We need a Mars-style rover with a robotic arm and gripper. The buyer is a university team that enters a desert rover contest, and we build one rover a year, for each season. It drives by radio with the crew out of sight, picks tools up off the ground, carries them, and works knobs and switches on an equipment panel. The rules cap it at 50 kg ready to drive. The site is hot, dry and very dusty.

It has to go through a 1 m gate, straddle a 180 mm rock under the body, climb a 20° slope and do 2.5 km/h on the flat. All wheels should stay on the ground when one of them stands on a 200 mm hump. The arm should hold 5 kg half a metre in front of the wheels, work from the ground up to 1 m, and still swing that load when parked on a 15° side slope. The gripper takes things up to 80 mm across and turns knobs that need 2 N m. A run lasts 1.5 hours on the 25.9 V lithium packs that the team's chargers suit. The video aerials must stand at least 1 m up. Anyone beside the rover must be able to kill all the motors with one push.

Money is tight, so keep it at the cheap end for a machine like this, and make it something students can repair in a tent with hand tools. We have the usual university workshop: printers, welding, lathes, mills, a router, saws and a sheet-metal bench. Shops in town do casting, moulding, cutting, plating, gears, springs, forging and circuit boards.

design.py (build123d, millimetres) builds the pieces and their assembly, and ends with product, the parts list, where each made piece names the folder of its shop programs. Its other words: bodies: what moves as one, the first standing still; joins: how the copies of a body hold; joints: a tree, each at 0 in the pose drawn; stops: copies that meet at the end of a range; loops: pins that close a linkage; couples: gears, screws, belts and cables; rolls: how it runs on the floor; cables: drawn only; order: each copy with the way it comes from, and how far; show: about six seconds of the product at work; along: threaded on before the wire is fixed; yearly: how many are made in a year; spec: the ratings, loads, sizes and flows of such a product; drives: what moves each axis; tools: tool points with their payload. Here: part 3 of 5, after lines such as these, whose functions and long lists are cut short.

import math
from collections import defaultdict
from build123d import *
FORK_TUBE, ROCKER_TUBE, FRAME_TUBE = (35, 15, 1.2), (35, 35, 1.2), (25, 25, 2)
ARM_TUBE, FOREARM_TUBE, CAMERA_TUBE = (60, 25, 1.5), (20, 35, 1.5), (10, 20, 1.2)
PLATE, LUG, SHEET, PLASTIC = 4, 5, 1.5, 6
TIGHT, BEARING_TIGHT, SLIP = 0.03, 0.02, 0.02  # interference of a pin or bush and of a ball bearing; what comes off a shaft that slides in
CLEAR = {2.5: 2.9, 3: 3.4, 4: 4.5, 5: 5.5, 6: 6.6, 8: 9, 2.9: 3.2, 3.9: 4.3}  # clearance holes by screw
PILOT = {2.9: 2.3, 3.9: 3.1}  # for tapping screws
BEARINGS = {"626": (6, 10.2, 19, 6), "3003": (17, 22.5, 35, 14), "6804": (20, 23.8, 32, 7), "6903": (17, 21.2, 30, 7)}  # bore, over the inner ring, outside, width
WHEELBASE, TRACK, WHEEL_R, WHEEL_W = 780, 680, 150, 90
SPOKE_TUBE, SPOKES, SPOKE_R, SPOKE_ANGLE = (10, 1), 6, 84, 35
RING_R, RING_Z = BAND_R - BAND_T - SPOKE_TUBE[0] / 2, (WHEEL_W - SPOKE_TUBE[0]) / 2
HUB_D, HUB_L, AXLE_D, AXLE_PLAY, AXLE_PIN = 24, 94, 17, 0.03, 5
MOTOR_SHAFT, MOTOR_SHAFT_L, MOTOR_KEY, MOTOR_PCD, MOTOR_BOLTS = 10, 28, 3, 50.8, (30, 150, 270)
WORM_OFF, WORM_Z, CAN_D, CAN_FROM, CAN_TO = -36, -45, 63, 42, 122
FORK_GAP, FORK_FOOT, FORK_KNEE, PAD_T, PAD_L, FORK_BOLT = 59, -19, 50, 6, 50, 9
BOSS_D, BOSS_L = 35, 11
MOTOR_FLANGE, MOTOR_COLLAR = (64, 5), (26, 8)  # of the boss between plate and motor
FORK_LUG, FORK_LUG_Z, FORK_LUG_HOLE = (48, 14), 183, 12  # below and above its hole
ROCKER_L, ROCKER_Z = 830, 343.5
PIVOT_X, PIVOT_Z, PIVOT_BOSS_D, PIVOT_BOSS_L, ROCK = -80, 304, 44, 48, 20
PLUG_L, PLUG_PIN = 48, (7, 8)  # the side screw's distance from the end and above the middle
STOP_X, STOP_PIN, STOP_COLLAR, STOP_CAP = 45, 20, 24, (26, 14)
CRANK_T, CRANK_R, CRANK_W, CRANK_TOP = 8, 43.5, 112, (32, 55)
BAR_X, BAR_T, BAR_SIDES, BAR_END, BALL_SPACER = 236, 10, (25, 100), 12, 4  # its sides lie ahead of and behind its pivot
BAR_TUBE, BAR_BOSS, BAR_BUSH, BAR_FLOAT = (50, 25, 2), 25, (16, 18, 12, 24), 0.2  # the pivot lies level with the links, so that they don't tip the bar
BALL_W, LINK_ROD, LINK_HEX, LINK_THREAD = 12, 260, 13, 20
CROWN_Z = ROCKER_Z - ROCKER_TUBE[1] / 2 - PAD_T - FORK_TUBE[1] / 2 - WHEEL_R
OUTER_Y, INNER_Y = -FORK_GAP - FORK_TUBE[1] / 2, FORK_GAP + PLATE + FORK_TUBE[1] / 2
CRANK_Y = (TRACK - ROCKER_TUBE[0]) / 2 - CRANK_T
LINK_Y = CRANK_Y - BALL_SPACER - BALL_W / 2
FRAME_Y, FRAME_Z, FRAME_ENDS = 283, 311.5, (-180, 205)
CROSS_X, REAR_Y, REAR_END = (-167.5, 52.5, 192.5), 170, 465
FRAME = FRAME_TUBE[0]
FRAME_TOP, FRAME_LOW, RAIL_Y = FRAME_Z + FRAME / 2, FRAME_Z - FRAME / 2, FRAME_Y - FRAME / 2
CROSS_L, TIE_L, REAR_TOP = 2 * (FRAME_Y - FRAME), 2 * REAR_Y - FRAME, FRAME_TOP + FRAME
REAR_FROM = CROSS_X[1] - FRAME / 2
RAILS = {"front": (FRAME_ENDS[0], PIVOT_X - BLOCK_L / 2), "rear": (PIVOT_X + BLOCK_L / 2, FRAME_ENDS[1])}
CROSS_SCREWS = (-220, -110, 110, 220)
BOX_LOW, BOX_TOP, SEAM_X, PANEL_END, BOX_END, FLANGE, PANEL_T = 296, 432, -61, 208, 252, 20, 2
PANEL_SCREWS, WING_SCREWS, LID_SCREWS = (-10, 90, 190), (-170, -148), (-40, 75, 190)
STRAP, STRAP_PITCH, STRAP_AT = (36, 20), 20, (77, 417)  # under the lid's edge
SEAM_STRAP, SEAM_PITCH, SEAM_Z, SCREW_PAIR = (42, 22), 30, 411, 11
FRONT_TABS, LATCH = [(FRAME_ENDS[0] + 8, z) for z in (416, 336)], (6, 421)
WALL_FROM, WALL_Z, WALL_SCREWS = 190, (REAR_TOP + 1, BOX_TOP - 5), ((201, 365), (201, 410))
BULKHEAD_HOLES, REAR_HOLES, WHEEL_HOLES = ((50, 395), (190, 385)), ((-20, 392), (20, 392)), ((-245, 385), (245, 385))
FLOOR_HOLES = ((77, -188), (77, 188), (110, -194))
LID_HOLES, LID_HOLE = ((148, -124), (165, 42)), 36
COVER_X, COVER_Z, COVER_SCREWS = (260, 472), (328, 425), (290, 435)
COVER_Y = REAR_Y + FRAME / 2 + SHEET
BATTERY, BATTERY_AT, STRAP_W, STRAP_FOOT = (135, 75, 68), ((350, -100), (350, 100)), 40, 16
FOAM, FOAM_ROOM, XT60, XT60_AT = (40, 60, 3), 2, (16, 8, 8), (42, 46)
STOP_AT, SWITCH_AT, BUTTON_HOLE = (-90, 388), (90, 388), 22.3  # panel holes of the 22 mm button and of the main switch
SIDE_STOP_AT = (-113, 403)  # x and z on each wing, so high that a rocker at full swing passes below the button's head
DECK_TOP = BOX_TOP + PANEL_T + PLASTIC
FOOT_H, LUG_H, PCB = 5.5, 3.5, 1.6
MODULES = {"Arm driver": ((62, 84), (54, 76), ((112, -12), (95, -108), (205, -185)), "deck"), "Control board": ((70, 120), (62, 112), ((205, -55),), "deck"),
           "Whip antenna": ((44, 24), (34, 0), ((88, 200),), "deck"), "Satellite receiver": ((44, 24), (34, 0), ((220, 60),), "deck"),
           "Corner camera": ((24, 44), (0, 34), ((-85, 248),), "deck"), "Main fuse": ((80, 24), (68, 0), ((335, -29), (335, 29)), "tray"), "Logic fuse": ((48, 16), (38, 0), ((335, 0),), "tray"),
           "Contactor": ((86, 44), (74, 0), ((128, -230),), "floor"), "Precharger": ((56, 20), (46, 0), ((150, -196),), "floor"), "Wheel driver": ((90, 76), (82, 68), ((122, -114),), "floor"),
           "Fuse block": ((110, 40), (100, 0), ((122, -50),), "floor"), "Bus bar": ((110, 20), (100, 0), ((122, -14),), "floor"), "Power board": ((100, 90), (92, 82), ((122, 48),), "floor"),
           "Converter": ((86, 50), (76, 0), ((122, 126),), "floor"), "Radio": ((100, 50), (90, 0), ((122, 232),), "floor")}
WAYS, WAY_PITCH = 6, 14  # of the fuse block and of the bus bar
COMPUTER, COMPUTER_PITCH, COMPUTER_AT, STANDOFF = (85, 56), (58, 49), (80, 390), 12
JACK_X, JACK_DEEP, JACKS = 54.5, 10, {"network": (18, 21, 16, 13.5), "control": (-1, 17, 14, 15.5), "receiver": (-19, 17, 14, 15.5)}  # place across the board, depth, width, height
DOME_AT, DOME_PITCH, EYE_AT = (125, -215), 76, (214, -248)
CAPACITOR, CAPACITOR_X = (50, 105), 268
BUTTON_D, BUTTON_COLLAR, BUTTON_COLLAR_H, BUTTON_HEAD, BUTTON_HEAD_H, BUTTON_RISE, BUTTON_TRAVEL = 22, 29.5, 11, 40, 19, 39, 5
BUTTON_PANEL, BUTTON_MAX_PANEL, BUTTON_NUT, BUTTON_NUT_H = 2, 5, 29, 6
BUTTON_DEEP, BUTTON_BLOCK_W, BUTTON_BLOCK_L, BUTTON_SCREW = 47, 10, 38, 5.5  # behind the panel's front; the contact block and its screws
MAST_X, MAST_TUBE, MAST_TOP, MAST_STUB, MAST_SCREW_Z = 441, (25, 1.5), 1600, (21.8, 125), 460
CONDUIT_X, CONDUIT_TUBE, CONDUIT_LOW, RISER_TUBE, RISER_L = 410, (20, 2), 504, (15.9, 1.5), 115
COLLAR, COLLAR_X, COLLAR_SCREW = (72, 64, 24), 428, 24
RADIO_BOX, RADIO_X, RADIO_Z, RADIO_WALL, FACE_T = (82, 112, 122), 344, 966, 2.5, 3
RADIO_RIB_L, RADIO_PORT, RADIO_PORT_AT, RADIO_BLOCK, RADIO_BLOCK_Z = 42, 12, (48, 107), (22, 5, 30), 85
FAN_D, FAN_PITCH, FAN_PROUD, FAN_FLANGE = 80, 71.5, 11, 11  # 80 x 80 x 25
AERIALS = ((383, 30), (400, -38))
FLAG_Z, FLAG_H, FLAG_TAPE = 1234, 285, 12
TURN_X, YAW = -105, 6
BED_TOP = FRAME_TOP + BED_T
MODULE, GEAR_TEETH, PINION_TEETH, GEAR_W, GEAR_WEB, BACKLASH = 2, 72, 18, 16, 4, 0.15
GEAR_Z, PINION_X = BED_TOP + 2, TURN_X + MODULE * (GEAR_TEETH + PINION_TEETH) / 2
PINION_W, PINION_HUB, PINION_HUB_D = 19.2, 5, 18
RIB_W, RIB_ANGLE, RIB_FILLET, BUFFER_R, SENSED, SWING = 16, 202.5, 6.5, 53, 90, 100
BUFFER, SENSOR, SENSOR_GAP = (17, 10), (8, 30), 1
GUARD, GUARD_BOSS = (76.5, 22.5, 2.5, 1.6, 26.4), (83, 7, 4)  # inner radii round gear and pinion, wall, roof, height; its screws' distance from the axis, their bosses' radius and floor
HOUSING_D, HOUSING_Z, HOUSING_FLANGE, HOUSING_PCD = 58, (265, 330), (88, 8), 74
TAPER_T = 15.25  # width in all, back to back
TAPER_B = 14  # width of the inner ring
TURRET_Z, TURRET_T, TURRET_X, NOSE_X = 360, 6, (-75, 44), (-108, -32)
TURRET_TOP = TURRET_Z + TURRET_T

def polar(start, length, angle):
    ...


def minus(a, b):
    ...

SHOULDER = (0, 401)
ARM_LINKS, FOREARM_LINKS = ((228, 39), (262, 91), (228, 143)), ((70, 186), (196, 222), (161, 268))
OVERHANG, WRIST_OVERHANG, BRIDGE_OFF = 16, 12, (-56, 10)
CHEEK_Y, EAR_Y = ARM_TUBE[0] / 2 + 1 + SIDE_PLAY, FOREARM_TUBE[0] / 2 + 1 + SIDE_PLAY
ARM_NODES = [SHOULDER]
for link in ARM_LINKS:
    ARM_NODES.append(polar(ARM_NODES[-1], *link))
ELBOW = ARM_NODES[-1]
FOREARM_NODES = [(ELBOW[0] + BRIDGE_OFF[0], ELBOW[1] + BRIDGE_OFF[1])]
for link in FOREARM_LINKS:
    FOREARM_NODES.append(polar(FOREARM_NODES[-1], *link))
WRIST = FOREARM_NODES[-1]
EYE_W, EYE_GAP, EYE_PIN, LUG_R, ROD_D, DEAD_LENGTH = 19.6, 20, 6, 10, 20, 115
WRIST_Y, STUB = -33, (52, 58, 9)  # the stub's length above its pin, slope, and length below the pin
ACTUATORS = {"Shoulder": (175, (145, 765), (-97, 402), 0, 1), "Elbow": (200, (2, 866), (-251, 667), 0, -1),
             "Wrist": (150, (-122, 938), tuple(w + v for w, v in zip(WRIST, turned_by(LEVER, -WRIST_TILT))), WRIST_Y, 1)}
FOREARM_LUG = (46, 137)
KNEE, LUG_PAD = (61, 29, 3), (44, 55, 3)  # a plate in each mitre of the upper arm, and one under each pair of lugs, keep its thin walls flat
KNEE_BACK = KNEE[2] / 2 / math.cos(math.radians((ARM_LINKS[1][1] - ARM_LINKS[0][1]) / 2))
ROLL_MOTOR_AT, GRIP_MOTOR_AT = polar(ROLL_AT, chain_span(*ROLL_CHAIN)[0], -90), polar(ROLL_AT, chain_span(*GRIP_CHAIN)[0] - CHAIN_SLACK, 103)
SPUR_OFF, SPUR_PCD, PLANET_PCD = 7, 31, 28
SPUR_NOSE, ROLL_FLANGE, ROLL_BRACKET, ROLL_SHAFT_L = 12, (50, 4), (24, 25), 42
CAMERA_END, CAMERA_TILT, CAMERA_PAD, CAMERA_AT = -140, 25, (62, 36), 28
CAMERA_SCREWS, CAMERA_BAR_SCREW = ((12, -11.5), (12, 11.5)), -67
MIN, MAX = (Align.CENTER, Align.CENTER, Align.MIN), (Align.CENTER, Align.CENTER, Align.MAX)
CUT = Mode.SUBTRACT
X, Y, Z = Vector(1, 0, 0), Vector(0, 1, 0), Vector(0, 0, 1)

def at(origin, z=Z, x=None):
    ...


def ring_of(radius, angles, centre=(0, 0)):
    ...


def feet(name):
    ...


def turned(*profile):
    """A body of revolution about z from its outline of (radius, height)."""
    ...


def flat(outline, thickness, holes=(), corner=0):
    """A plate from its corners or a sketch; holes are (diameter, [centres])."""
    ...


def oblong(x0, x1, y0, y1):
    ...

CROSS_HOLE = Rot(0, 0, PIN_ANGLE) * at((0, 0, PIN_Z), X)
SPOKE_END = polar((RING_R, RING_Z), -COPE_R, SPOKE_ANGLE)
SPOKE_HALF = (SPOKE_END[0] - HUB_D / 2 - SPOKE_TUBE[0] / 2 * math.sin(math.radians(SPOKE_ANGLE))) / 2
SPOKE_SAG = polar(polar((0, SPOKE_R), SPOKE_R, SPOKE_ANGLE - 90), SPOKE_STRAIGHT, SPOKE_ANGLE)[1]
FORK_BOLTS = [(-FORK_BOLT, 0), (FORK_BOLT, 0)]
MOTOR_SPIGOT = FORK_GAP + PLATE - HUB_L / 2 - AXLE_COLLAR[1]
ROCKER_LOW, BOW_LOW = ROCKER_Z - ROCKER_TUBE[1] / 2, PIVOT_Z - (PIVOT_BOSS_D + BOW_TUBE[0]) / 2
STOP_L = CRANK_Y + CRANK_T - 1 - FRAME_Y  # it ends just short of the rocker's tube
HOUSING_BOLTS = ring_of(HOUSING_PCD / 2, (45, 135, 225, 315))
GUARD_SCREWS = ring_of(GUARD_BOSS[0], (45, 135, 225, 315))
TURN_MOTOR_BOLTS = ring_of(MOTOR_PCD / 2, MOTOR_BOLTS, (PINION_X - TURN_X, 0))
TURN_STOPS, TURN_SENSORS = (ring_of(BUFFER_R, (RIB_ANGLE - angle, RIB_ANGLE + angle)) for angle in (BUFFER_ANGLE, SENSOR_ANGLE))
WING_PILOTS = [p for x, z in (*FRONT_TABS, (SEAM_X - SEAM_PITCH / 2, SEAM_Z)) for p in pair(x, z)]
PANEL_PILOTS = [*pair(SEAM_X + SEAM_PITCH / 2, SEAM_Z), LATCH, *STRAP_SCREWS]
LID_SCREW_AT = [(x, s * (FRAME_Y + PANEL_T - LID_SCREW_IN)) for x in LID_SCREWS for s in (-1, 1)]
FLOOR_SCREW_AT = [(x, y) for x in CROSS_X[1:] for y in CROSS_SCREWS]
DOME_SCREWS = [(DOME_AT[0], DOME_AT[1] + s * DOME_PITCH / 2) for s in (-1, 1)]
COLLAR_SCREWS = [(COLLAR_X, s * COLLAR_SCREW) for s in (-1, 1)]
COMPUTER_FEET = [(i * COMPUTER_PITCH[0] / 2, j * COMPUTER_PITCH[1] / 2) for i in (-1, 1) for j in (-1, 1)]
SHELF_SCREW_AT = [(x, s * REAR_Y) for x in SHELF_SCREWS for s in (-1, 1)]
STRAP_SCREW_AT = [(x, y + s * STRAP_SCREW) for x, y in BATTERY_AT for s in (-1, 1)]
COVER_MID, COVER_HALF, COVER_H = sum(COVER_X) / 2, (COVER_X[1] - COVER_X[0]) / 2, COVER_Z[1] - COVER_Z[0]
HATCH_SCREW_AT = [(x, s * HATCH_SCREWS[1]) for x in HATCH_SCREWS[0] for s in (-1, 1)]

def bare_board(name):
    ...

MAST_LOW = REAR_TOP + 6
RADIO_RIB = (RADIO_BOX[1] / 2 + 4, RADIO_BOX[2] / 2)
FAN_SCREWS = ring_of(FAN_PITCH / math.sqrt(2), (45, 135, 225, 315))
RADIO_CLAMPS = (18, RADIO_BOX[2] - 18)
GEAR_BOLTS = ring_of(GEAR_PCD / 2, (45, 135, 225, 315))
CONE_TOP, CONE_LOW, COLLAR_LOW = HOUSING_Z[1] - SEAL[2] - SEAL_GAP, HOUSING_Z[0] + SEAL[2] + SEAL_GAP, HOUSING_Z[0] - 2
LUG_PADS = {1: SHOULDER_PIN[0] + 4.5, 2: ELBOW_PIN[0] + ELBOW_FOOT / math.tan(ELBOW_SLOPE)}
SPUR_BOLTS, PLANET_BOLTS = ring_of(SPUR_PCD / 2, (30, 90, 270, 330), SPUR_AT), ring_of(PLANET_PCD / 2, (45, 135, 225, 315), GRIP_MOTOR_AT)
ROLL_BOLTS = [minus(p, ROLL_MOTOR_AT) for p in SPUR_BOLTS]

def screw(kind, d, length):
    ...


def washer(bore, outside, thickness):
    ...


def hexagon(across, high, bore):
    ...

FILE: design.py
def make_actuator_cap():
    with BuildPart() as cap:
        with BuildSketch():
            with Locations((-1, 0)):
                RectangleRounded(37, 31, 13)
            Circle(ROD_D / 2 + 0.05, mode=CUT)
        extrude(amount=12)
    return cap.part


def actuator_rod(name):
    """The front pin lies along y at the origin."""
    with BuildPart() as rod:
        with BuildSketch(Plane.XZ):
            Circle(ROD_D / 2)
            Rectangle(ROD_D, 13, align=(Align.CENTER, Align.MAX))
            Circle(EYE_PIN / 2 + 0.03, mode=CUT)
        extrude(amount=EYE_W / 2, both=True)
        Cylinder(ROD_D / 2, 26, mode=Mode.INTERSECT)
        with Locations((0, 0, -13)):
            Cylinder(ROD_D / 2, ACTUATORS[name][0] + DEAD_LENGTH - 70 - 13, align=MAX)
    return rod.part


def make_roll_motor():
    """37 mm spur gearbox: its face lies on z = 0, the shaft at the origin points down."""
    with BuildPart() as motor:
        with Locations((SPUR_OFF, 0)):
            add(turned((0, 0), (18.5, 0), (18.5, 8), (18, 8), (18, 8.8), (18.5, 8.8), (18.5, 21), (17.3, 21), (17.3, 58), (17.8, 58), (17.8, 62), (16, 63), (5, 70), (0, 70)))
        Cylinder(SPUR_NOSE / 2 - SLIP, 5, align=MAX)
        with Locations(*ROLL_BOLTS):
            Cylinder(1.5, 6, align=MIN, mode=CUT)
        Cylinder(3.02, 24, mode=CUT)
    return motor.part


def make_grip_motor():
    """36 mm planetary gearbox: its face lies on z = 0, the shaft points down."""
    with BuildPart() as motor:
        add(turned((0, -2.5), (11, -2.5), (11, 0), (18, 0), (18, 6), (17.5, 6), (17.5, 7), (18, 7), (18, 32), (17.7, 32), (17.7, 76), (17.2, 76), (17.2, 78), (17.7, 78), (17.7, 95), (15, 99), (0, 99)))
        with Locations(*[minus(p, GRIP_MOTOR_AT) for p in PLANET_BOLTS]):
            Cylinder(1.5, 7, align=MIN, mode=CUT)
        Cylinder(4.02, 24, mode=CUT)
    return motor.part


def flatted_shaft(d, length, across, flat_length):
    with BuildPart() as shaft:
        add(turned((0, -length), (d / 2 - 0.4, -length), (d / 2 - 0.01, 0.4 - length), (d / 2 - 0.01, 11.9), (0, 11.9)))
        with Locations((across - d / 2, 0, -length)):
            Box(d, d, flat_length, align=(Align.MIN, Align.CENTER, Align.MIN), mode=CUT)
    return shaft.part


def make_wrist_camera():
    """The foot's face lies on z = 0, the lens looks along +x."""
    with BuildPart() as camera:
        with BuildSketch(Plane.YZ.offset(-30)):
            with Locations((0, 36)):
                RectangleRounded(58, 60, 14)
        extrude(amount=104)
        fillet(camera.edges().group_by(Axis.X)[0], 8)
        with BuildSketch(Plane.YZ.offset(-22)):  # sun shield
            with Locations((0, 36)):
                RectangleRounded(63, 65, 16)
                RectangleRounded(57, 59, 13.5, mode=CUT)
            with Locations((0, 0)):
                Rectangle(80, 60, mode=CUT)
        extrude(amount=122)
        with Locations(Pos(100, 0, 40) * Rot(0, 35, 0)):
            Box(30, 80, 80, mode=CUT, align=(Align.CENTER, Align.CENTER, Align.CENTER))
        with BuildSketch(Plane.XY.offset(67)):  # the shield slides in a slot under its screw
            with Locations((17, 0)):
                SlotOverall(50, 8)
        extrude(amount=3, mode=CUT)
        with Locations((30, 0, 67)):
            add(screw("ISO7380", 4, 2))
        with Locations((6, 0, 0)):
            Box(56, CAMERA_PAD[1], 8, align=MIN)
        with Locations(at((-30, 0, 36), -X)):
            Cylinder(6, 9, align=MIN)
        with Locations(*CAMERA_SCREWS):
            Cylinder(2, 9, align=MIN, mode=CUT)
    return camera.part


def make_camera_window():
    with BuildPart() as window:
        with BuildSketch():
            RectangleRounded(54, 52, 12)
        extrude(amount=5)
        Cylinder(9, 7, align=MIN)
    return window.part


DOME_R, DOME_Z, DOME_LOOK = 31, -33, Vector(-1, -0.45, -0.2).normalized()


def make_dome_camera():
    """Hangs from z = 0."""
    with BuildPart() as dome:
        add(turned((0, 0), (45, 0), (45, -4), (33, -5), (DOME_R - 2, -30), (0, -30)))
        with Locations((0, 0, DOME_Z)):
            Sphere(DOME_R)
        with Locations(at(Z * DOME_Z + DOME_LOOK * 23, DOME_LOOK)):
            Cylinder(24, 20, align=MIN, mode=CUT)
        with Locations(*[minus(p, DOME_AT) for p in DOME_SCREWS]):
            Cylinder(CLEAR[2.9] / 2, 20, mode=CUT)
            Cylinder(3.2, 40, align=MAX, mode=CUT)
        with Locations(*[minus(p, DOME_AT) for p in DOME_SCREWS]):
            add(Rot(180, 0, 0) * washer(CLEAR[2.9], 6.4, LUG_H))
    return dome.part


def make_dome_window():
    return turned((0, 0), (20, 0), (19, 3), (10, 3), (9, 4.5), (0, 5))


def make_tow_eye():
    with BuildPart() as eye:
        add(turned((0, 12), (3, 12), (3, 0), (14, 0), (14, -5), (9, -6), (8, -16), (0, -16)))
        with Locations(Location((0, 0, -22), (0, 90, 0))):
            Torus(8, 1.8)
    return eye.part


def module(name, parts):
    """A bought board on its own feet; parts are (x, y, length, width, height), round where the width is 0."""
    with BuildPart() as board:
        with Locations((0, 0, FOOT_H)):
            add(bare_board(name))
        with Locations(*feet(name)):
            add(washer(CLEAR[2.9], 6, FOOT_H))
        for x, y, long, wide, high in parts:
            with Locations((x, y, FOOT_H + PCB)):
                Box(long, wide, high, align=MIN) if wide else Cylinder(long / 2, high, align=MIN)
    return board.part


def make_arm_driver():
    return module("Arm driver", [(-24, 0, 10, 48, 13), (25, 0, 6, 26, 9), (-6, -22, 13, 0, 30), (-6, 22, 13, 0, 30), (-6, 0, 10, 0, 22), *[(x, y, 7, 9, 3) for x in (7, 16) for y in (-28, -16, 16, 28)]])


def make_wheel_driver():
    return module("Wheel driver", [(0, 31, 60, 12, 16), (0, -33, 40, 8, 10), (0, -2, 64, 44, 6), *[(x, -2, 2, 44, 30) for x in range(-30, 31, 6)]])


def make_computer():  # the origin lies between its four holes, and its jacks open toward +x
    front = -COMPUTER_PITCH[0] / 2 - 3.5
    with BuildPart() as computer:
        add(flat(oblong(front, front + COMPUTER[0], -COMPUTER[1] / 2, COMPUTER[1] / 2), PCB, [(2.75, COMPUTER_FEET)], 3))
        for y, deep, wide, high in JACKS.values():
            with Locations((JACK_X, y, PCB + high / 2)):
                Box(deep, wide, high, align=(Align.MAX, Align.CENTER, Align.CENTER))
                Box(JACK_DEEP, wide - 2, high - 3, align=(Align.MAX, Align.CENTER, Align.CENTER), mode=CUT)
        for x, y, long, wide, high in ((0, -COMPUTER_PITCH[1] / 2, 50, 5, 8), (-3, -2, 22, 22, 12)):
            with Locations((x, y, PCB)):
                Box(long, wide, high, align=MIN)
    return computer.part


def cased(name, long, high, parts=()):
    """A bought unit in a case with two screw lugs."""
    x, y = MODULES[name][0]
    with BuildPart() as unit:
        add(flat(oblong(-x / 2, x / 2, -y / 2, y / 2), LUG_H, [(CLEAR[2.9], feet(name))], 4))
        if high:
            Box(long, y, high, align=MIN)
        for place, shape in parts:
            with Locations(place):
                add(shape)
    return unit.part


def make_contactor():
    return cased("Contactor", 56, 46, [((x, 0, 46), washer(2, 10, 10)) for x in (-16, 16)])


def make_precharger():
    return cased("Precharger", 36, 24)


WAY_X = [(k - (WAYS - 1) / 2) * WAY_PITCH for k in range(WAYS)]


def make_fuse_block():
    return cased("Fuse block", 88, 22, [((x, 0, 22), flat(oblong(-2.5, 2.5, -8, 8), 10)) for x in WAY_X])


def make_bus_bar():
    return cased("Bus bar", 88, 12, [((x, 0, 12), hexagon(8, 8, 2)) for x in WAY_X])


def make_main_fuse():
    return cased("Main fuse", 54, 20)


def make_logic_fuse():
    return cased("Logic fuse", 28, 22)


def make_converter():
    return cased("Converter", 64, 20)


def make_radio():
    return cased("Radio", 78, 30)


def make_whip_antenna():
    return cased("Whip antenna", 0, 0, [((0, 0, 0), turned((0, 0), (9, 0), (9, 20), (6.5, 24), (6.5, 60), (2.5, 183), (0, 184)))])


def make_satellite_receiver():
    head = flat(oblong(-18, 18, -15, 15), 15, corner=4)
    return cased("Satellite receiver", 0, 0, [((0, 0, 0), turned((0, 0), (6, 0), (6, 10), (2, 12), (2, 92), (5, 94), (5, 106), (0, 106))), ((0, 0, 106), head)])


def make_corner_camera():
    return cased("Corner camera", 0, 0, [((0, 0, 0), flat(oblong(-8, 8, -11, 11), 20)), ((0, 0, 18), flat(oblong(-10, 10, -11, 11), 24, corner=3)), (at((-9, 0, 31), -X), washer(5, 14, 15))])

def make_battery():
    with BuildPart() as pack:
        Box(*BATTERY, align=MIN)
        fillet(pack.edges(), 4)
        with Locations((XT60_AT[0], (BATTERY[1] + XT60[1]) / 2, XT60_AT[1])):
            Box(*XT60)  # XT60 socket
    return pack.part


def make_capacitor():
    r, long = CAPACITOR[0] / 2, CAPACITOR[1]
    return turned((0, 1), (r - 6, 1), (r - 5, 0), (r - 2, 0), (r, 2), (r, long - 12), (r - 1.5, long - 10), (r, long - 8), (r, long - 2), (r - 2, long), (0, long))


def make_button_body():
    with BuildPart() as body:
        Cylinder(BUTTON_COLLAR / 2, BUTTON_COLLAR_H, align=(Align.CENTER, Align.CENTER, Align.MIN))
        fillet(body.edges().group_by(Axis.Z)[-1], 1.2)
        Cylinder(BUTTON_D / 2, BUTTON_MAX_PANEL + BUTTON_NUT_H + 2, rotation=(180, 0, 0), align=(Align.CENTER, Align.CENTER, Align.MIN))
        with Locations((0, 0, BUTTON_COLLAR_H)):
            Cylinder(0.41 * BUTTON_D + 0.15, 2 * BUTTON_TRAVEL + 2, mode=Mode.SUBTRACT)  # the head's stem slides here
    return body.part


def make_button_head():
    with BuildPart() as head:
        with Locations((0, 0, BUTTON_RISE - BUTTON_HEAD_H / 2)):
            Cylinder(BUTTON_HEAD / 2, BUTTON_HEAD_H)
        fillet(head.edges().group_by(Axis.Z)[-1], 0.5 * BUTTON_HEAD_H)
        fillet(head.edges().group_by(Axis.Z)[0], 1.5)
        with Locations((0, 0, BUTTON_COLLAR_H - 0.8)):
            Cylinder(0.41 * BUTTON_D, BUTTON_RISE - BUTTON_COLLAR_H - 2, align=(Align.CENTER, Align.CENTER, Align.MIN))
        with BuildSketch(Plane.XY.offset(BUTTON_RISE)):  # arrows that show the way to turn
            for a in (0, 120, 240):
                SlotArc(CenterArc((0, 0), 0.19 * BUTTON_HEAD, a, 60), 0.035 * BUTTON_HEAD)
                with Locations(Location(polar((0, 0), 0.19 * BUTTON_HEAD, a), a + 30)):
                    RegularPolygon(0.07 * BUTTON_HEAD, 3)
        extrude(amount=-0.7, mode=CUT)
    return head.part


def make_button_nut():
    with BuildPart() as nut:
        with Locations((0, 0, -BUTTON_PANEL - BUTTON_NUT_H / 2)):
            Cylinder(BUTTON_NUT / 2, BUTTON_NUT_H)
            with PolarLocations(BUTTON_NUT / 2, 12):
                Cylinder(0.05 * BUTTON_NUT, BUTTON_NUT_H, mode=Mode.SUBTRACT)
            Cylinder(BUTTON_D / 2, BUTTON_NUT_H, mode=Mode.SUBTRACT)
    return nut.part


def make_button_contacts():
    top = -BUTTON_MAX_PANEL - BUTTON_NUT_H - 2
    with BuildPart() as contacts:
        with Locations((0, 0, top - 3)):
            Box(BUTTON_COLLAR, BUTTON_COLLAR, 6)  # coupling on the body's end
        fillet(contacts.edges().filter_by(Axis.Z), 2)
        blocks_x = (-BUTTON_BLOCK_W / 2, BUTTON_BLOCK_W / 2)  # one for the contactor and one for the fan
        with Locations(*[(x, 0, (top - 6 - BUTTON_DEEP) / 2) for x in blocks_x]):
            Box(BUTTON_BLOCK_W - 0.3, BUTTON_BLOCK_L, BUTTON_DEEP + top - 6)
        for x, s in [(x, s) for x in blocks_x for s in (-1, 1)]:
            with Locations((x, s * BUTTON_BLOCK_L / 2, 8 - BUTTON_DEEP)):
                Box(4.5, 12, 4.5, mode=CUT)  # the wire goes in at the block's end
            with Locations((x, s * (BUTTON_BLOCK_L / 2 - 5), -BUTTON_DEEP)):
                Cylinder(BUTTON_SCREW / 2 + 0.5, 6, mode=CUT)
                with Locations((0, 0, 2.2)):
                    Cylinder(BUTTON_SCREW / 2, 2.4)  # terminal screw, sunk
                with Locations((0, 0, 1)):
                    Box(BUTTON_SCREW, 1, 1.6, mode=CUT)
    return contacts.part


SWITCH_BODY, SWITCH_NECK, SWITCH_STUDS = (44, 26), 14, (11, 14)


def make_switch_body():
    """Its shoulder lies on z = 0, behind the panel."""
    (d, deep), (apart, long) = SWITCH_BODY, SWITCH_STUDS
    with BuildPart() as body:
        add(turned((0, -deep), (d / 2 - 2, -deep), (d / 2, 2 - deep), (d / 2, 0), (BUTTON_D / 2, 0), (BUTTON_D / 2, SWITCH_NECK), (6, SWITCH_NECK), (6, 0), (0, 0)))
        with Locations((-apart, 0, -deep), (apart, 0, -deep)):
            Cylinder(4, long, align=MAX)
            add(Rot(180, 0, 0) * hexagon(13, 4, 7))
    return body.part


def make_switch_key():
    with BuildPart() as key:
        Cylinder(5.9, SWITCH_NECK + 6, align=MIN)
        with BuildSketch(Plane.XY.offset(SWITCH_NECK + 4)):
            SlotOverall(44, 8)
        extrude(amount=16)
    return key.part


def make_end_sensor():
    """Its face lies on z = 0."""
    r, long = SENSOR[0] / 2, SENSOR[1]
    return turned((0, -long), (r - 1, -long), (r - 1, 3 - long), (r, 3 - long), (r, -0.4), (r - 0.4, 0), (0, 0))


def make_tool_plug():
    """Its lead comes in at z = 0."""
    with BuildPart() as plug:
        add(flat(oblong(-6.5, 6.5, -4, 4), 16, corner=1))
        with Locations((-3, 0, 16), Location((3, 0, 16), (0, 0, 90))):
            Box(4, 1.2, 7, align=MIN)
    return plug.part


def make_fan_frame():
    """Round frame with a square flange, whose front lies on z = 0."""
    with BuildPart() as frame:
        add(flat(oblong(-FAN_D / 2, FAN_D / 2, -FAN_D / 2, FAN_D / 2), FAN_FLANGE, [(PILOT[3.9], FAN_SCREWS)], 4).moved(Pos(0, 0, -FAN_FLANGE)))
        Cylinder(FAN_D / 2, FACE_T + FAN_PROUD, align=MIN)
        Cylinder(FAN_D / 2 - 2, 40, mode=CUT)
        with Locations((0, 0, -FAN_FLANGE), Location((0, 0, -FAN_FLANGE), (0, 0, 90))):
            Box(FAN_D - 2, 4, 3, align=MIN)
        with Locations((0, 0, -FAN_FLANGE)):
            Cylinder(16, FAN_FLANGE - 5, align=MIN)
            Cylinder(12, FAN_FLANGE + 8, align=MIN)
    return frame.part


def make_fan_rotor():
    with BuildPart() as rotor:
        with Locations(*[Rot(0, 0, 360 * k / 7) * Pos(26, 0, 5) * Rot(38, 0, 0) for k in range(7)]):
            Box(24, 22, 1.2)
        Cylinder(FAN_D / 2 - 3.5, 40, mode=Mode.INTERSECT)
        with Locations((0, 0, -4)):
            Cylinder(16, 17, align=MIN)
            Cylinder(12.05, 12.05, align=MIN, mode=CUT)
    return rotor.part


def make_video_transmitter():  # hangs by its SMA socket
    with BuildPart() as sender:
        Box(24, 12, 40, align=MAX)
        Cylinder(6.35 / 2, RADIO_WALL + 6, align=MIN)
    return sender.part


def mushroom(lean, long):
    with BuildPart() as aerial:
        add(turned((0, 6.5), (6.35 / 2, 6.5), (6.35 / 2, 0), (4.6, 0), (4.6, 10), (0, 10)))
        with Locations(Pos(0, 0, 8) * Rot(0, lean, 0)):
            add(turned((0, 0), (2, 0), (2, long), (5, long + 2), (15, long + 5), (16, long + 9), (14, long + 15), (8, long + 19), (0, long + 20)))
    return aerial.part


def make_flag():
    levels = ((0, ((-15, -13), (8, -20), (36, -22), (17, 0), (12, 15), (-14, 14))), (40, ((-30, -6), (-12, -19), (14, -17), (18, -2), (16, 18), (-14, 16))),
              (62, ((-44, 8), (-18, -26), (18, -34), (20, -6), (36, 6), (-14, 18))), (130, ((-26, 4), (-12, -20), (8, -19), (17, -4), (64, -14), (-8, 19))),
              (205, ((-21, 3), (-13, -15), (4, -15), (16, -3), (46, -6), (-6, 17))), (225, ((-19, 2), (-12, -13), (4, -15), (15, -3), (16, 11), (-6, 16))),
              (FLAG_H, ((-16, 2), (-10, -12), (5, -14), (15, -3), (10, 12), (-6, 15))))
    with BuildPart() as flag:
        for z, corners in levels:
            with BuildSketch(Plane.XY.offset(z)):
                Polygon(*corners, align=None)
        loft(ruled=True)
        Cylinder(MAST_TUBE[0] / 2 - 0.3, 300, align=MIN, mode=CUT)
    return flag.part


# ================================================================ Where each copy goes, on which body, joined to what, and in which order
PLACES, BODIES, JOINS, ORDER, JOINTS, LOOPS, COUPLES, STOPS, DRIVES, WHEELS = defaultdict(list), defaultdict(list, chassis=[]), [], [], [], [], [], [], [], []


class Stage:
    """What is built in one place, in its own frame: the rover, or a group that is built aside."""

    def __init__(self, name, frame=Location(), body="chassis"):
        self.name, self.frame, self.body, self.steps = name, frame, body, []

    def point(self, *p):
        return tuple((self.frame * Pos(*p)).position)

    def way(self, v):
        return tuple((self.frame * Pos(v)).position - self.frame.position)

    def place(self, piece, where, body=None, **joins):
        PLACES[piece].append(self.frame * where)
        copy = f"{piece}-{len(PLACES[piece])}"
        BODIES[body or self.body].append(copy)
        for kind, others in joins.items():
            JOINS.extend([copy, other, kind] for other in ([others] if isinstance(others, str) else others))
        return copy

    def step(self, copies, way, travel=60):
        if isinstance(way, str):
            self.steps.append({"put": copies, "in_place": way})
        elif isinstance(way, list):
            self.steps.append({"put": copies, "path": [self.way(move) for move in way]})
        else:
            self.steps.append({"put": copies, "from": self.way(way), "travel": travel} if self.steps else {"put": copies})
        return copies

    def put(self, piece, where, way=None, travel=60, body=None, **joins):
        """Without a way, the piece comes down its own axis."""
        return self.step([self.place(piece, where, body, **joins)], way or where.z_axis.direction, travel)[0]

    def screws(self, piece, points, way=Z, body=None):
        return self.step([self.place(piece, at(p, way), body) for p in points], way, 50)

    def bearing(self, size, where, housing, inner_body, outer_body=None, way=None):
        outer = self.place(f"Bearing {size} outer ring", where, outer_body, press=housing)
        return self.step([outer, self.place(f"Bearing {size} inner ring", where, inner_body)], way or where.z_axis.direction, 20)[1]

    def take(self, group, way, travel=100):
        ORDER.append({"group": group.name, "steps": group.steps})
        self.step(["@" + group.name], way, travel)

    def joint(self, name, on, moves, point, axis, span=None, kind="hinge", **more):
        JOINTS.append({"name": name, "type": kind, "on": on, "moves": moves, "at": self.point(*point), "axis": self.way(axis), **({"range": span} if span else {}), **more})


def in_plane(point, slope=0, y=0):
    """A tube that starts at a point of the xz plane."""
    return Pos(point[0], y, point[1]) * Rot(0, -slope, 0)


def upright(point, y, slope=0):
    """A plate in the xz plane, from y toward -y."""
    return in_plane(point, slope, y) * Rot(90, 0, 0)


def worm_motor(stage, name, where, body, spin=0):
    parts = [stage.place(f"{name} motor case", where), stage.place(f"{name} motor can", where * at((WORM_OFF, CAN_FROM, WORM_Z), Y)), stage.place(f"{name} motor shaft", where * Rot(0, 0, spin), body)]
    return stage.step(parts, -where.z_axis.direction)


# All welds are TIG. Screws in tapped holes and plain nuts are set with medium thread locker.
SIDES = {"near": -1, "far": 1}
rover = Stage("rover")

# ---- Frame
cross = [rover.put("Cross tube", Pos(CROSS_X[0], CROSS_L / 2, FRAME_Z) * Rot(0, 0, -90))]
blocks, rails = {}, {}
for name, s in SIDES.items():
    front = rover.put("Front rail", Pos(RAILS["front"][0], s * RAIL_Y, FRAME_Z), Y * s, weld=cross[0])
    blocks[name] = rover.put("Pivot block", upright((PIVOT_X, PIVOT_Z), s * RAIL_Y + FRAME / 2), X, weld=front)
    rails[name] = rover.put("Side rail", Pos(RAILS["rear"][0], s * RAIL_Y, FRAME_Z), X, weld=blocks[name])
cross += [rover.put("Cross tube", Pos(x, -CROSS_L / 2, FRAME_Z) * Rot(0, 0, 90), Z, weld=rails.values()) for x in CROSS_X[1:]]
rear_rails = [rover.put("Rear rail", Pos(REAR_FROM, s * REAR_Y, FRAME_TOP + FRAME / 2), Z, weld=cross[1:]) for s in (-1, 1)]
bar_tie, mast_tie = (rover.put(piece, Pos(x, -TIE_L / 2, FRAME_TOP + FRAME / 2) * Rot(0, 0, 90), Z, weld=rear_rails) for piece, x in (("Bar tie", BAR_X), ("Mast tie", MAST_X)))
bar_boss = rover.put("Bar boss", Pos(BAR_X, 0, FRAME_TOP), weld=bar_tie)
rover.put("Mast stub", Pos(MAST_X, 0, REAR_TOP), weld=mast_tie)
bed = rover.put("Turntable bed", Pos(TURN_X, 0, FRAME_TOP), weld=cross[:2])

# ---- Turntable
heads = rover.screws("Screw M8x12", [(TURN_X + x, y, BED_TOP) for x, y in TURN_STOPS])
buffers = [rover.put("Buffer", Pos(TURN_X + x, y, BED_TOP), press=head) for (x, y), head in zip(TURN_STOPS, heads)]
for x, y in TURN_SENSORS:
    rover.put("End sensor", Pos(TURN_X + x, y, GEAR_Z - SENSOR_GAP), -Z)
    rover.put("Sensor nut", at((TURN_X + x, y, FRAME_TOP), -Z))
housing = rover.put("Spindle housing", Pos(TURN_X, 0, 0), -Z)
rover.screws("Screw M5x16", [(TURN_X + x, y, FRAME_TOP - HOUSING_FLANGE[1]) for x, y in HOUSING_BOLTS], -Z)
UPPER_CUP, LOWER_CUP = Pos(0, 0, CONE_TOP - TAPER_T), at((0, 0, CONE_LOW + TAPER_T), -Z)
for cup in (UPPER_CUP, LOWER_CUP):
    rover.put("Taper bearing cup", Pos(TURN_X, 0, 0) * cup, press=housing)
PINION_PHASE = -YAW * GEAR_TEETH / PINION_TEETH + 180 / PINION_TEETH
turn_motor = worm_motor(rover, "Turntable", Pos(PINION_X, 0, FRAME_TOP), "pinion", PINION_PHASE)
rover.screws("Countersunk screw M6x16", [(TURN_X + x, y, BED_TOP) for x, y in TURN_MOTOR_BOLTS])
rover.put("Pinion", Pos(PINION_X, 0, BED_TOP + 1) * Rot(0, 0, PINION_PHASE), body="pinion")
rover.put("Large washer M4", Pos(PINION_X, 0, BED_TOP + 1 + PINION_W), body="pinion")
rover.screws("Button screw M4x10", [(PINION_X, 0, BED_TOP + 2 + PINION_W)], body="pinion")

ARM = Pos(TURN_X, 0, 0) * Rot(0, 0, YAW)
turret = Stage("turret", ARM, "turret")
plate = turret.put("Turret plate", Pos(0, 0, TURRET_Z))
nose = turret.put("Turret nose", Pos(NOSE_X[0], 0, TURRET_TOP + ARM_TUBE[1] / 2), weld=plate)
LUG_FACES = (-EYE_GAP / 2, EYE_GAP / 2 + LUG)
for y in LUG_FACES:
    turret.put("Nose lug", upright(ACTUATORS["Shoulder"][2], y), Z, weld=nose)
turret.put("Nose post", upright((0, 0), ARM_TUBE[0] / 2 + PLATE), Y, weld=nose)
for y in (-CHEEK_Y, CHEEK_Y + PLATE):
    turret.put("Shoulder cheek", upright(SHOULDER, y), Z, weld=plate)
spindle = turret.put("Spindle", Location(), -Z)
gear = turret.put("Turntable gear", Pos(0, 0, GEAR_Z), -Z, 130)
turret.screws("Screw M6x30", [(x, y, TURRET_TOP) for x, y in GEAR_BOLTS])
rover.put("Taper bearing cone", ARM * UPPER_CUP, body="turret", press=spindle)
rover.put("Shaft seal", at((TURN_X, 0, HOUSING_Z[1]), -Z), Z, press=housing)
rover.take(turret, Z, 130)
rover.put("Spindle spacer", ARM * Pos(0, 0, CONE_LOW + TAPER_B), -Z, 90, "turret")
rover.put("Taper bearing cone", ARM * LOWER_CUP, body="turret")
rover.put("Shaft seal", Pos(TURN_X, 0, HOUSING_Z[0]), -Z, press=housing)
rover.put("Seal collar", ARM * Pos(0, 0, COLLAR_LOW), -Z, body="turret")
rover.put("Large washer M16", ARM * at((0, 0, COLLAR_LOW), -Z), body="turret")  # also keeps stones off the lower seal
rover.put("Lock nut M16", ARM * at((0, 0, COLLAR_LOW - 3), -Z), body="turret")
for name, s in SIDES.items():
    rover.put(f"{name.title()} guard", Pos(TURN_X, 0, BED_TOP), Y * s)
rover.screws("Button screw M4x10", [(TURN_X + x, y, BED_TOP + GUARD_BOSS[2]) for x, y in GUARD_SCREWS])
rover.joint("turntable", "chassis", "turret", (TURN_X, 0, GEAR_Z), Z, [-SWING - YAW, SWING - YAW])
STOPS += [{"joint": "turntable", "at": s * SWING - YAW, "between": [gear, buffer]} for s, buffer in zip((-1, 1), buffers)]
rover.joint("pinion", "chassis", "pinion", (PINION_X, 0, GEAR_Z), Z)
COUPLES.append({"follows": "pinion", "drive": "turntable", "ratio": -GEAR_TEETH / PINION_TEETH, "between": ["Pinion-1", "Turntable gear-1"]})
DRIVES.append({"joint": "turntable", "by": turn_motor[::2], "rated": 36, "peak": 50, "speed": 30, "brake": True})

# ---- Differential bar, stub shafts and stops
BAR_FACES = (FRAME_TOP - 1 - BAR_FLOAT, REAR_TOP + 1 + BAR_FLOAT)
BAR_Z = BAR_FACES[0] - 2 - BAR_T
for z, way in ((FRAME_TOP, -Z), (REAR_TOP, Z)):
    rover.put("Bar bush", at((BAR_X, 0, z), way), press=bar_boss)
rover.put("Bar sleeve", Pos(BAR_X, 0, BAR_FACES[0]), body="bar")
rover.put("Large washer M8", Pos(BAR_X, 0, BAR_FACES[1]), body="bar")
rover.screws("Screw M8x55", [(BAR_X, 0, BAR_FACES[1] + 2)], body="bar")
rover.put("Large washer M8", at((BAR_X, 0, BAR_FACES[0]), -Z), body="bar")
rover.put("Differential bar", Pos(BAR_X, 0, BAR_Z) * Rot(0, 0, 90), -Z, body="bar")
rover.put("Lock nut M8", at((BAR_X, 0, BAR_Z), -Z), body="bar")
rover.joint("differential", "chassis", "bar", (BAR_X, 0, BAR_Z), Z)
caps = {}
for name, s in SIDES.items():
    rover.put("Stub shaft", at((PIVOT_X, s * FRAME_Y, PIVOT_Z), Y * s))
    rover.put("Large washer M8", at((PIVOT_X, s * (FRAME_Y - FRAME), PIVOT_Z), -Y * s))
    rover.screws("Button screw M8x16", [(PIVOT_X, s * (FRAME_Y - FRAME - 2), PIVOT_Z)], -Y * s)
    seats = [at((PIVOT_X + x, s * FRAME_Y, PIVOT_Z), Y * s) for x in (-STOP_X, STOP_X)]
    caps[name] = [rover.put("Stop cap", seat * Pos(0, 0, STOP_L - STOP_CAP[1]), press=rover.put("Stop pin", seat, press=blocks[name])) for seat in seats]


# ---- Electronics box
def fit_modules(stage, base, z):
    for name, (_, _, places, on) in MODULES.items():
        for x, y in places if on == base else ():
            holes = [(x + u, y + v) for u, v in feet(name)]
            made = name in ("Power board", "Control board")
            if made:
                stage.step([stage.place("Board spacer", Pos(*p, z)) for p in holes], Z)
            stage.put(name, Pos(x, y, z + made * FOOT_H))
            stage.screws(*(("Tapping screw 2.9x13", [(*p, z + FOOT_H + PCB) for p in holes]) if len(holes) == 4 else ("Tapping screw 2.9x9.5", [(*p, z + LUG_H) for p in holes])))


def fit_gland(stage, where, wall):
    """Takes the rockers' pull off a wheel motor's cable."""
    stage.put("Cable gland", where, travel=20)
    stage.put("Gland nut", where * at((0, 0, -wall), -Z) * Rot(0, 0, 30), travel=20)


FLOOR_Z = FRAME_LOW - PLASTIC
floor = Stage("floor")
floor.put("Floor", Pos(0, 0, FLOOR_Z))
DOME = Pos(*DOME_AT, FLOOR_Z)
floor.step([floor.place("Dome camera", DOME), floor.place("Dome window", DOME * at(Z * DOME_Z + DOME_LOOK * 23, DOME_LOOK))], -Z)
floor.screws("Tapping screw 2.9x9.5", [(x, y, FLOOR_Z - LUG_H) for x, y in DOME_SCREWS], -Z)
floor.put("Hanging eye", Pos(*EYE_AT, FLOOR_Z), -Z)
floor.put("Nut M6", Pos(*EYE_AT, FRAME_LOW))
for x, y in FLOOR_HOLES[:2]:
    fit_gland(floor, at((x, y, FLOOR_Z), -Z), PLASTIC)
fit_modules(floor, "floor", FRAME_LOW)
rover.take(floor, -Z)
rover.screws("Tapping screw 3.9x13", [(x, y, FLOOR_Z) for x, y in FLOOR_SCREW_AT], -Z)
BULKHEAD_X = REAR_FROM - SHEET
rover.put("Bulkhead", at((BULKHEAD_X, 0, 0), X, Y), Z, 140)
rover.screws("Tapping screw 3.9x9.5", [(BULKHEAD_X, y + 15, FRAME_Z) for y in CROSS_SCREWS], -X)
for y, z in BULKHEAD_HOLES:
    rover.put("Grommet", at((BULKHEAD_X + SHEET / 2, y, z), -X), snap="Bulkhead-1")
PANEL_Y = FRAME_Y + PANEL_T
for name, s in SIDES.items():
    out = Y * s
    rover.put(f"{name.title()} panel", at((0, s * PANEL_Y, 0), -out, X * s), out)
    rover.put("Wing", upright((0, 0), s * (FRAME_Y + PANEL_T / 2) + PANEL_T / 2), out)
    rover.screws("Tapping screw 3.9x9.5", [(x, s * PANEL_Y, FRAME_Z) for x in PANEL_SCREWS + WING_SCREWS], out)
    for piece, (x, z) in (("Strap", STRAP_AT), ("Seam strap", (SEAM_X, SEAM_Z)), *[("Front tab", p) for p in FRONT_TABS]):
        rover.put(piece, at((x, s * PANEL_Y, z), out))
    rover.put("Lid tab", upright(LATCH, s * (PANEL_Y + PANEL_T / 2) + PANEL_T / 2), out)
    rover.screws("Tapping screw 3.9x9.5", [(x, s * (PANEL_Y + PANEL_T), z) for x, z in WING_PILOTS + PANEL_PILOTS], out)
wall = Stage("rear wall")
wall.put("Rear wall", at((BOX_END, 0, 0), -X, -Y))
for y, z in WHEEL_HOLES:
    fit_gland(wall, at((BOX_END, y, z), X), SHEET)
for y, z in REAR_HOLES:
    wall.put("Grommet", at((BOX_END - SHEET / 2, y, z), X), snap="Rear wall-1")
ON_THE_WALL = at((BOX_END - SHEET - STANDOFF, *COMPUTER_AT), -X, Y)
over_the_feet = lambda z: [(ON_THE_WALL * Pos(u, v, z)).position for u, v in COMPUTER_FEET]
wall.screws("Standoff", over_the_feet(-STANDOFF), -X)
wall.screws("Screw M2.5x6", over_the_feet(-STANDOFF - SHEET), X)
wall.put("Computer", ON_THE_WALL)
wall.screws("Screw M2.5x6", over_the_feet(PCB), -X)
rover.take(wall, X, 80)
for s in (-1, 1):
    rover.screws("Tapping screw 3.9x9.5", [(x, s * PANEL_Y, z) for x, z in WALL_SCREWS], Y * s)
rover.put("Lid", Pos(0, 0, BOX_TOP))
for x, y in LID_HOLES:
    rover.put("Lid grommet", Pos(x, y, BOX_TOP + PANEL_T / 2), snap="Lid-1")
rover.put("Deck", Pos(0, 0, BOX_TOP + PANEL_T))
rover.screws("Tapping screw 3.9x13", [(x, y, DECK_TOP) for x, y in LID_SCREW_AT])
fit_modules(rover, "deck", DECK_TOP)

# ---- Battery box and mast
SHELF_TOP = REAR_TOP + PANEL_T
shelf = Stage("battery shelf")
shelf.put("Battery shelf", Pos(0, 0, REAR_TOP))
for x, y in STRAP_SCREW_AT:
    shelf.put("Clinch nut", at((x, y, REAR_TOP), -Z), press="Battery shelf-1")
rover.take(shelf, Z)
rover.put("Battery tray", Pos(0, 0, SHELF_TOP))
rover.screws("Tapping screw 3.9x13", [(x, y, SHELF_TOP + PLASTIC) for x, y in SHELF_SCREW_AT])
fit_modules(rover, "tray", SHELF_TOP + PLASTIC)
cover = Stage("battery cover")
cover.put("Battery cover", at((COVER_MID, 0, COVER_Z[1]), -Z))
for x, y in HATCH_SCREW_AT:
    cover.put("Clinch nut", at((x, y, COVER_Z[1] - SHEET), -Z), press="Battery cover-1")
for y, z in REAR_HOLES:
    cover.put("Grommet", at((COVER_X[0] + SHEET / 2, y, z), -X), snap="Battery cover-1")
BUTTON = at((COVER_X[1], *STOP_AT), X, Z)
cover.step([cover.place("Stop button body", BUTTON), cover.place("Stop button head", BUTTON)], X)
cover.put("Stop button nut", BUTTON * Pos(0, 0, BUTTON_PANEL - SHEET), -X)
cover.put("Stop button contacts", BUTTON, -X)
SWITCH = at((COVER_X[1] - SHEET, *SWITCH_AT), X, Z)
cover.put("Main switch body", SWITCH, -X)
cover.put("Main switch nut", SWITCH * Pos(0, 0, SHEET))
cover.put("Main switch key", SWITCH)
cover.put("Mast collar", Pos(COLLAR_X, 0, COVER_Z[1]))
cover.screws("Tapping screw 3.9x13", [(x, y, COVER_Z[1] + 6) for x, y in COLLAR_SCREWS])
rover.take(cover, Z, 160)
for s in (-1, 1):
    rover.screws("Tapping screw 3.9x9.5", [(x, s * COVER_Y, FRAME_TOP + FRAME / 2) for x in COVER_SCREWS], Y * s)
rover.put("Mast", Pos(MAST_X, 0, MAST_LOW), travel=140)
rover.screws("Button screw M4x16", [(MAST_X + MAST_TUBE[0] / 2, 0, MAST_SCREW_Z)], X)
rover.put("Mast sleeve", Pos(MAST_X, 0, 531), "wound", glue="Mast-1")
rover.put("Conduit foot", Pos(CONDUIT_X, 0, COVER_Z[1] + 4), glue="Mast collar-1")
rover.put("Conduit", Pos(CONDUIT_X, 0, CONDUIT_LOW), glue="Conduit foot-1")
for z in (542, 804, 895, 913, 931):
    rover.put("Tape band", Pos(CONDUIT_X, 0, z), "wound", glue="Conduit-1")
radio = Stage("radio box")
radio.put("Radio box", Pos(RADIO_X, 0, RADIO_Z))
for (x, y), piece, turn in zip(AERIALS, ("Short mushroom antenna", "Long mushroom antenna"), (150, -40)):
    radio.put("Video transmitter", Pos(x, y, RADIO_Z + RADIO_BOX[2] - RADIO_WALL), -Z, 20)
    radio.put(piece, Pos(x, y, RADIO_Z + RADIO_BOX[2]) * Rot(0, 0, turn))
FAN = at((RADIO_X, 0, RADIO_Z + RADIO_BOX[2] / 2), -X)
face = Stage("radio face", FAN)
face.put("Radio face", Location())
fan = face.step([face.place("Fan frame", Location()), face.place("Fan rotor", Location(), "fan")], -Z)
face.screws("Tapping screw 3.9x13", [(x, y, FACE_T) for x, y in FAN_SCREWS])
face.joint("fan", "chassis", "fan", (0, 0, 0), Z)
DRIVES.append({"joint": "fan", "by": fan, "rated": 0.004, "peak": 0.008, "speed": 15000})
radio.take(face, -X)
for piece, x, way in (("Threaded rod M3x75", RADIO_X + RADIO_RIB_L + 5, X), ("Lock nut M3", RADIO_X + RADIO_RIB_L, X), ("Lock nut M3", RADIO_X - FACE_T, -X)):
    radio.step([radio.place(piece, at((x, s * RADIO_RIB[0], RADIO_Z + RADIO_RIB[1]), way)) for s in (-1, 1)], way, 80)
rover.take(radio, Z, 660)
rover.screws("Tapping screw 3.9x9.5", [(MAST_X + MAST_TUBE[0] / 2 + 4.5, 0, RADIO_Z + z) for z in RADIO_CLAMPS], X)
flag = rover.put("Flag", Pos(MAST_X, 0, FLAG_Z), travel=400)
for z in (FLAG_Z - FLAG_TAPE, FLAG_Z + FLAG_H):
    rover.put("Flag tape", Pos(MAST_X, 0, z), "wound", glue=["Mast-1", flag])
rover.put("Mast cap", Pos(MAST_X, 0, MAST_TOP), press="Mast-1")


# ---- Wheels, forks and rockers
def wheel_module(name, frame, rocker):
    turning = f"{name} wheel"
    AXLE = Rot(-90, 0, 0)
    wheel = Stage(turning, frame * AXLE, turning)
    hub, spokes = wheel.put("Hub", Location()), ([], [])
    for k in range(SPOKES):
        where = Rot(0, 0, 360 * k / SPOKES) * Rot(180 * (k % 2), 0, 0) * Pos(SPOKE_END[0] - SPOKE_HALF, 0, SPOKE_END[1] - SPOKE_SAG)
        spokes[k % 2].append(wheel.put("Spoke", where, where.x_axis.direction, weld=hub))
    rings = [wheel.put("Rim ring", Pos(0, 0, s * RING_Z), Z * s, weld=three) for s, three in zip((1, -1), spokes)]
    tread = wheel.put("Tread", Location(), "wound", glue=wheel.put("Rim band", Location(), travel=110, weld=rings))
    tread = wheel.put("Tread grip", Location(), "wound", glue=tread)

    fork, ACROSS = Stage(f"{name} fork", frame, rocker), Rot(0, 0, 90)
    crown = fork.put("Fork crown", ACROSS * in_plane((OUTER_Y, CROWN_Z)))
    outer = fork.put("Outer leg", ACROSS * in_plane((OUTER_Y, FORK_FOOT), 90), -Z, weld=crown)
    inner = fork.put("Inner leg", ACROSS * in_plane((INNER_Y, CROWN_Z), -90), -Z, weld=crown)
    fork.put("Fork pad", Pos(0, 0, CROWN_Z + FORK_TUBE[1] / 2), weld=crown)
    MOUNT = at((0, FORK_GAP + PLATE, 0), -Y)
    fork.put("Motor plate", MOUNT, weld=inner)
    if name == "near front":
        fork.put("Fork lug", upright((0, FORK_LUG_Z), INNER_Y + FORK_TUBE[1] / 2 + PLATE), Y, weld=inner)
    boss = fork.put("Fork boss", at((0, -FORK_GAP, 0), Y), travel=30, weld=outer)
    fork.bearing("6903", at((0, BOSS_L - BEARINGS["6903"][3] - FORK_GAP, 0), Y), boss, turning)
    fork.take(wheel, -Z, 200)
    fork.put("Shim ring", at((0, BOSS_L - FORK_GAP, 0), Y), -Z, body=turning)
    drive = Stage(f"{name} axle", frame, rocker)
    ring = drive.bearing("6903", MOUNT * Pos(0, 0, MOTOR_SPIGOT - BEARINGS["6903"][3]), drive.put("Motor boss", MOUNT), turning)
    axle = drive.put("Axle", AXLE, -Y, 30, turning, press=ring)
    fork.take(drive, Y, 130)
    fork.put("Axle pin", AXLE * CROSS_HOLE * Pos(0, 0, HUB_D / 2), travel=170, body=turning, press=[hub, axle])
    motor = worm_motor(fork, "Wheel", MOUNT * Pos(0, 0, -MOTOR_FLANGE[1]), turning)
    for x, z in ring_of(MOTOR_PCD / 2, MOTOR_BOLTS):
        fork.put("Button screw M6x20", at((x, FORK_GAP, z), -Y), [Y * -90, Vector(x, 0, z) / 2, Y * -90])
    rover.joint(turning, rocker, turning, frame.position, -Y)
    DRIVES.append({"joint": turning, "by": motor[::2], "rated": 10, "peak": 25, "speed": 300, "brake": True})
    WHEELS.append([turning, tread])
    return fork


ROCKER_TOP, BALL_Z = ROCKER_Z + ROCKER_TUBE[1] / 2, BAR_Z + BAR_T + BALL_SPACER + BALL_W / 2

for name, s in SIDES.items():
    body, out, y = f"{name} rocker", Y * s, s * TRACK / 2
    rocker = Stage(body, body=body)
    tube = rocker.put("Rocker tube", Pos(-ROCKER_L / 2, y, ROCKER_Z))
    boss = rocker.put("Pivot boss", at((PIVOT_X, s * CRANK_Y, PIVOT_Z), out), -Z, weld=tube)
    crank = rocker.put("Crank", upright((PIVOT_X, PIVOT_Z), s * (CRANK_Y + CRANK_T / 2) + CRANK_T / 2), -out, weld=[tube, boss])
    rocker.put("Bow", Pos(PIVOT_X, y, BOW_LOW), -Z, weld=[tube, boss])
    rocker.bearing("6804", at((PIVOT_X, s * (CRANK_Y + 7), PIVOT_Z), -out), boss, "chassis")
    rocker.put("Pivot spacer", at((PIVOT_X, s * (CRANK_Y + 7), PIVOT_Z), out), body="chassis")
    rocker.bearing("6804", at((PIVOT_X, s * (CRANK_Y + PIVOT_BOSS_L - 7), PIVOT_Z), out), boss, "chassis")
    for k in (-1, 1):
        rocker.put("Rocker plug", Pos(k * ROCKER_L / 2, y, ROCKER_Z) * Rot(0, 0, 90 + 90 * k), X * k)
    rocker.screws("Button screw M4x10", [(ROCKER_L / 2 - PLUG_PIN[0], y + s * ROCKER_TUBE[0] / 2, ROCKER_Z + PLUG_PIN[1])], out)
    rover.take(rocker, out)
    rover.put("Large washer M8", at((PIVOT_X, s * (CRANK_Y + PIVOT_BOSS_L), PIVOT_Z), out))
    rover.screws("Button screw M8x16", [(PIVOT_X, s * (CRANK_Y + PIVOT_BOSS_L + 2), PIVOT_Z)], out)
    rover.joint(body, "chassis", body, (PIVOT_X, y, PIVOT_Z), Y, [-ROCK, ROCK])
    STOPS += [{"joint": body, "at": k * ROCK, "between": [crank, cap]} for k, cap in zip((-1, 1), caps[name])]

    front, rear = Vector(PIVOT_X, s * LINK_Y, PIVOT_Z + CRANK_R), Vector(BAR_X, s * LINK_Y, BALL_Z)
    middle, along = (front + rear) / 2, (rear - front).normalized()
    link = Stage(f"{name} link", body=f"{name} link")
    link.put("Link rod", at(middle, along))
    for end, way, across, ball, carrier in ((front, -along, along.cross(Y), Location(), body), (rear, along, Y, Rot(90, 0, 0), "bar")):
        link.put("Thin nut M8", at(middle + way * LINK_ROD / 2, way))
        link.step([link.place("Rod end", at(end, way, across)), link.place("Rod end ball", Pos(end) * ball, carrier)], way)
    rover.put("Ball spacer", at(front + out * BALL_W / 2, out), -out, 10, body)
    rover.put("Ball spacer", at(rear - Z * BALL_W / 2, -Z), Z, body="bar")
    rover.take(link, Z, 130)
    rover.put("Lock nut M8", at(front - out * BALL_W / 2, -out), [X * -40, Z * 130], body=body)
    rover.screws("Screw M8x35", [front + out * (BALL_W / 2 + BALL_SPACER + CRANK_T)], out, body)
    rover.screws("Screw M8x40", [rear + Z * BALL_W / 2], Z, "bar")
    rover.put("Lock nut M8", at((BAR_X, s * LINK_Y, BAR_Z), -Z), body="bar")
    rover.joint(link.name, body, link.name, front, Y, kind="ball")
    LOOPS.append({"between": [link.name, "bar"], "at": tuple(rear), "axis": (0, 0, 1), "type": "ball"})

    for end, x in (("front", -WHEELBASE / 2), ("rear", WHEELBASE / 2)):
        rover.take(wheel_module(f"{name} {end}", Pos(x, y, WHEEL_R) * Rot(0, 0, 90 + 90 * s), body), -Z)
        rover.screws("Button screw M6x45", [(x + u, y, ROCKER_TOP) for u, _ in FORK_BOLTS], Z, body)
    for x in {"near": (-364, -262), "far": (-240, 330)}[name]:
        rover.put("Rocker tie", at((x, y, ROCKER_Z), X), "tied", body=body, tie=tube)
capacitor = rover.put("Buffer capacitor", at((CAPACITOR_X, -TRACK / 2, ROCKER_TOP + CAPACITOR[0] / 2), X), Z, body="near rocker")
for x in (CAPACITOR_X + 12, CAPACITOR_X + 85):
    rover.put("Capacitor tie", at((x, -TRACK / 2, ROCKER_Z), X), "tied", body="near rocker", tie=[capacitor, "Rocker tube-1"])
for s in SIDES.values():  # the side buttons go in after the links, whose nuts need the room
    side_seat = at((SIDE_STOP_AT[0], s * PANEL_Y, SIDE_STOP_AT[1]), Y * s, Z)
    rover.step([rover.place("Stop button body", side_seat), rover.place("Stop button head", side_seat)], Y * s)
    rover.put("Stop button nut", side_seat, -Y * s)
    rover.put("Stop button contacts", side_seat, -Y * s)

# ---- Arm
arm = Stage("arm", ARM)
arm.steps = rover.steps


def sleeved(stage, piece, point, tube, half):
    sleeve = stage.put(piece, upright(point, half), travel=80, weld=tube)
    return [("Hinge bush", at((point[0], s * half, point[1]), Y * s), sleeve) for s in (-1, 1)]


def pinned(piece, point, half, body):
    arm.put(piece, upright(point, half + PLATE), Y, 90, body)
    arm.put("Washer M6", upright(point, -half - PLATE - 0.2), body=body)
    arm.screws("Button screw M6x10", [(point[0], -half - PLATE - 1.8, point[1])], -Y, body)


upper = Stage("upper arm", ARM, "upper arm")
tubes = []
for k, piece in enumerate(("Lower arm tube", "Middle arm tube", "Top arm tube")):
    where, knees = in_plane(ARM_NODES[k], ARM_LINKS[k][1]) * Pos(KNEE_BACK if k else -OVERHANG, 0, 0), []
    if k:
        mitre = in_plane(ARM_NODES[k], (ARM_LINKS[k - 1][1] + ARM_LINKS[k][1]) / 2) * at((-KNEE[2] / 2, 0, 0), X, Z)
        knees.append(upper.put("Knee plate", mitre, weld=tubes[-1]))
    tubes.append(upper.put(piece, where, where.x_axis.direction, weld=knees))
pads = {k: upper.put("Lug pad", in_plane(ARM_NODES[k], ARM_LINKS[k][1]) * Pos(along, 0, ARM_TUBE[1] / 2), travel=30, weld=tubes[k]) for k, along in LUG_PADS.items()}
bushes = sleeved(upper, "Arm sleeve", SHOULDER, tubes[0], ARM_TUBE[0] / 2) + sleeved(upper, "Arm sleeve", ELBOW, tubes[2], ARM_TUBE[0] / 2)
for y in LUG_FACES:
    for piece, name, k in (("Shoulder lug", "Shoulder", 1), ("Elbow lug", "Elbow", 2)):
        upper.put(piece, upright(ACTUATORS[name][1], y, ARM_LINKS[k][1]), -X, 40, weld=pads[k])
for piece, where, sleeve in bushes:
    upper.put(piece, where, press=sleeve)
arm.take(upper, Z, 120)
pinned("Arm pin", SHOULDER, CHEEK_Y, "turret")

fore = Stage("forearm", ARM, "forearm")
ROOT_SLOPE = FOREARM_LINKS[0][1]
links = [fore.put("Elbow bridge", in_plane(FOREARM_NODES[0], ROOT_SLOPE) * Pos(-FOREARM_TUBE[0] / 2, -CHEEK_Y, 0) * Rot(0, 0, 90))]
for k, piece in enumerate(("Forearm root", "Forearm tube", "Forearm end")):
    where = in_plane(FOREARM_NODES[k], FOREARM_LINKS[k][1])
    links.append(fore.put(piece, where, where.x_axis.direction, weld=links[-1]))
for y, s in ((-CHEEK_Y, -1), (CHEEK_Y + PLATE, 1)):
    fore.put("Elbow cheek", upright(ELBOW, y), Y * s, weld=links[0])
for y, s in zip(LUG_FACES, (-1, 1)):
    fore.put("Forearm lug", upright(ACTUATORS["Elbow"][2], y, FOREARM_LUG[1]), Y * s, weld=links[3])
STUB_Y = -(FOREARM_TUBE[0] + FOREARM_TUBE[1]) / 2
fore.put("Actuator stub", in_plane(ACTUATORS["Wrist"][1], STUB[1], STUB_Y) * Pos(-STUB[2], 0, 0), -Y, weld=links[1])
for piece, where, sleeve in sleeved(fore, "Wrist sleeve", WRIST, links[3], FOREARM_TUBE[0] / 2):
    fore.put(piece, where, press=sleeve)
arm.take(fore, Vector(-1, 0, 1).normalized())
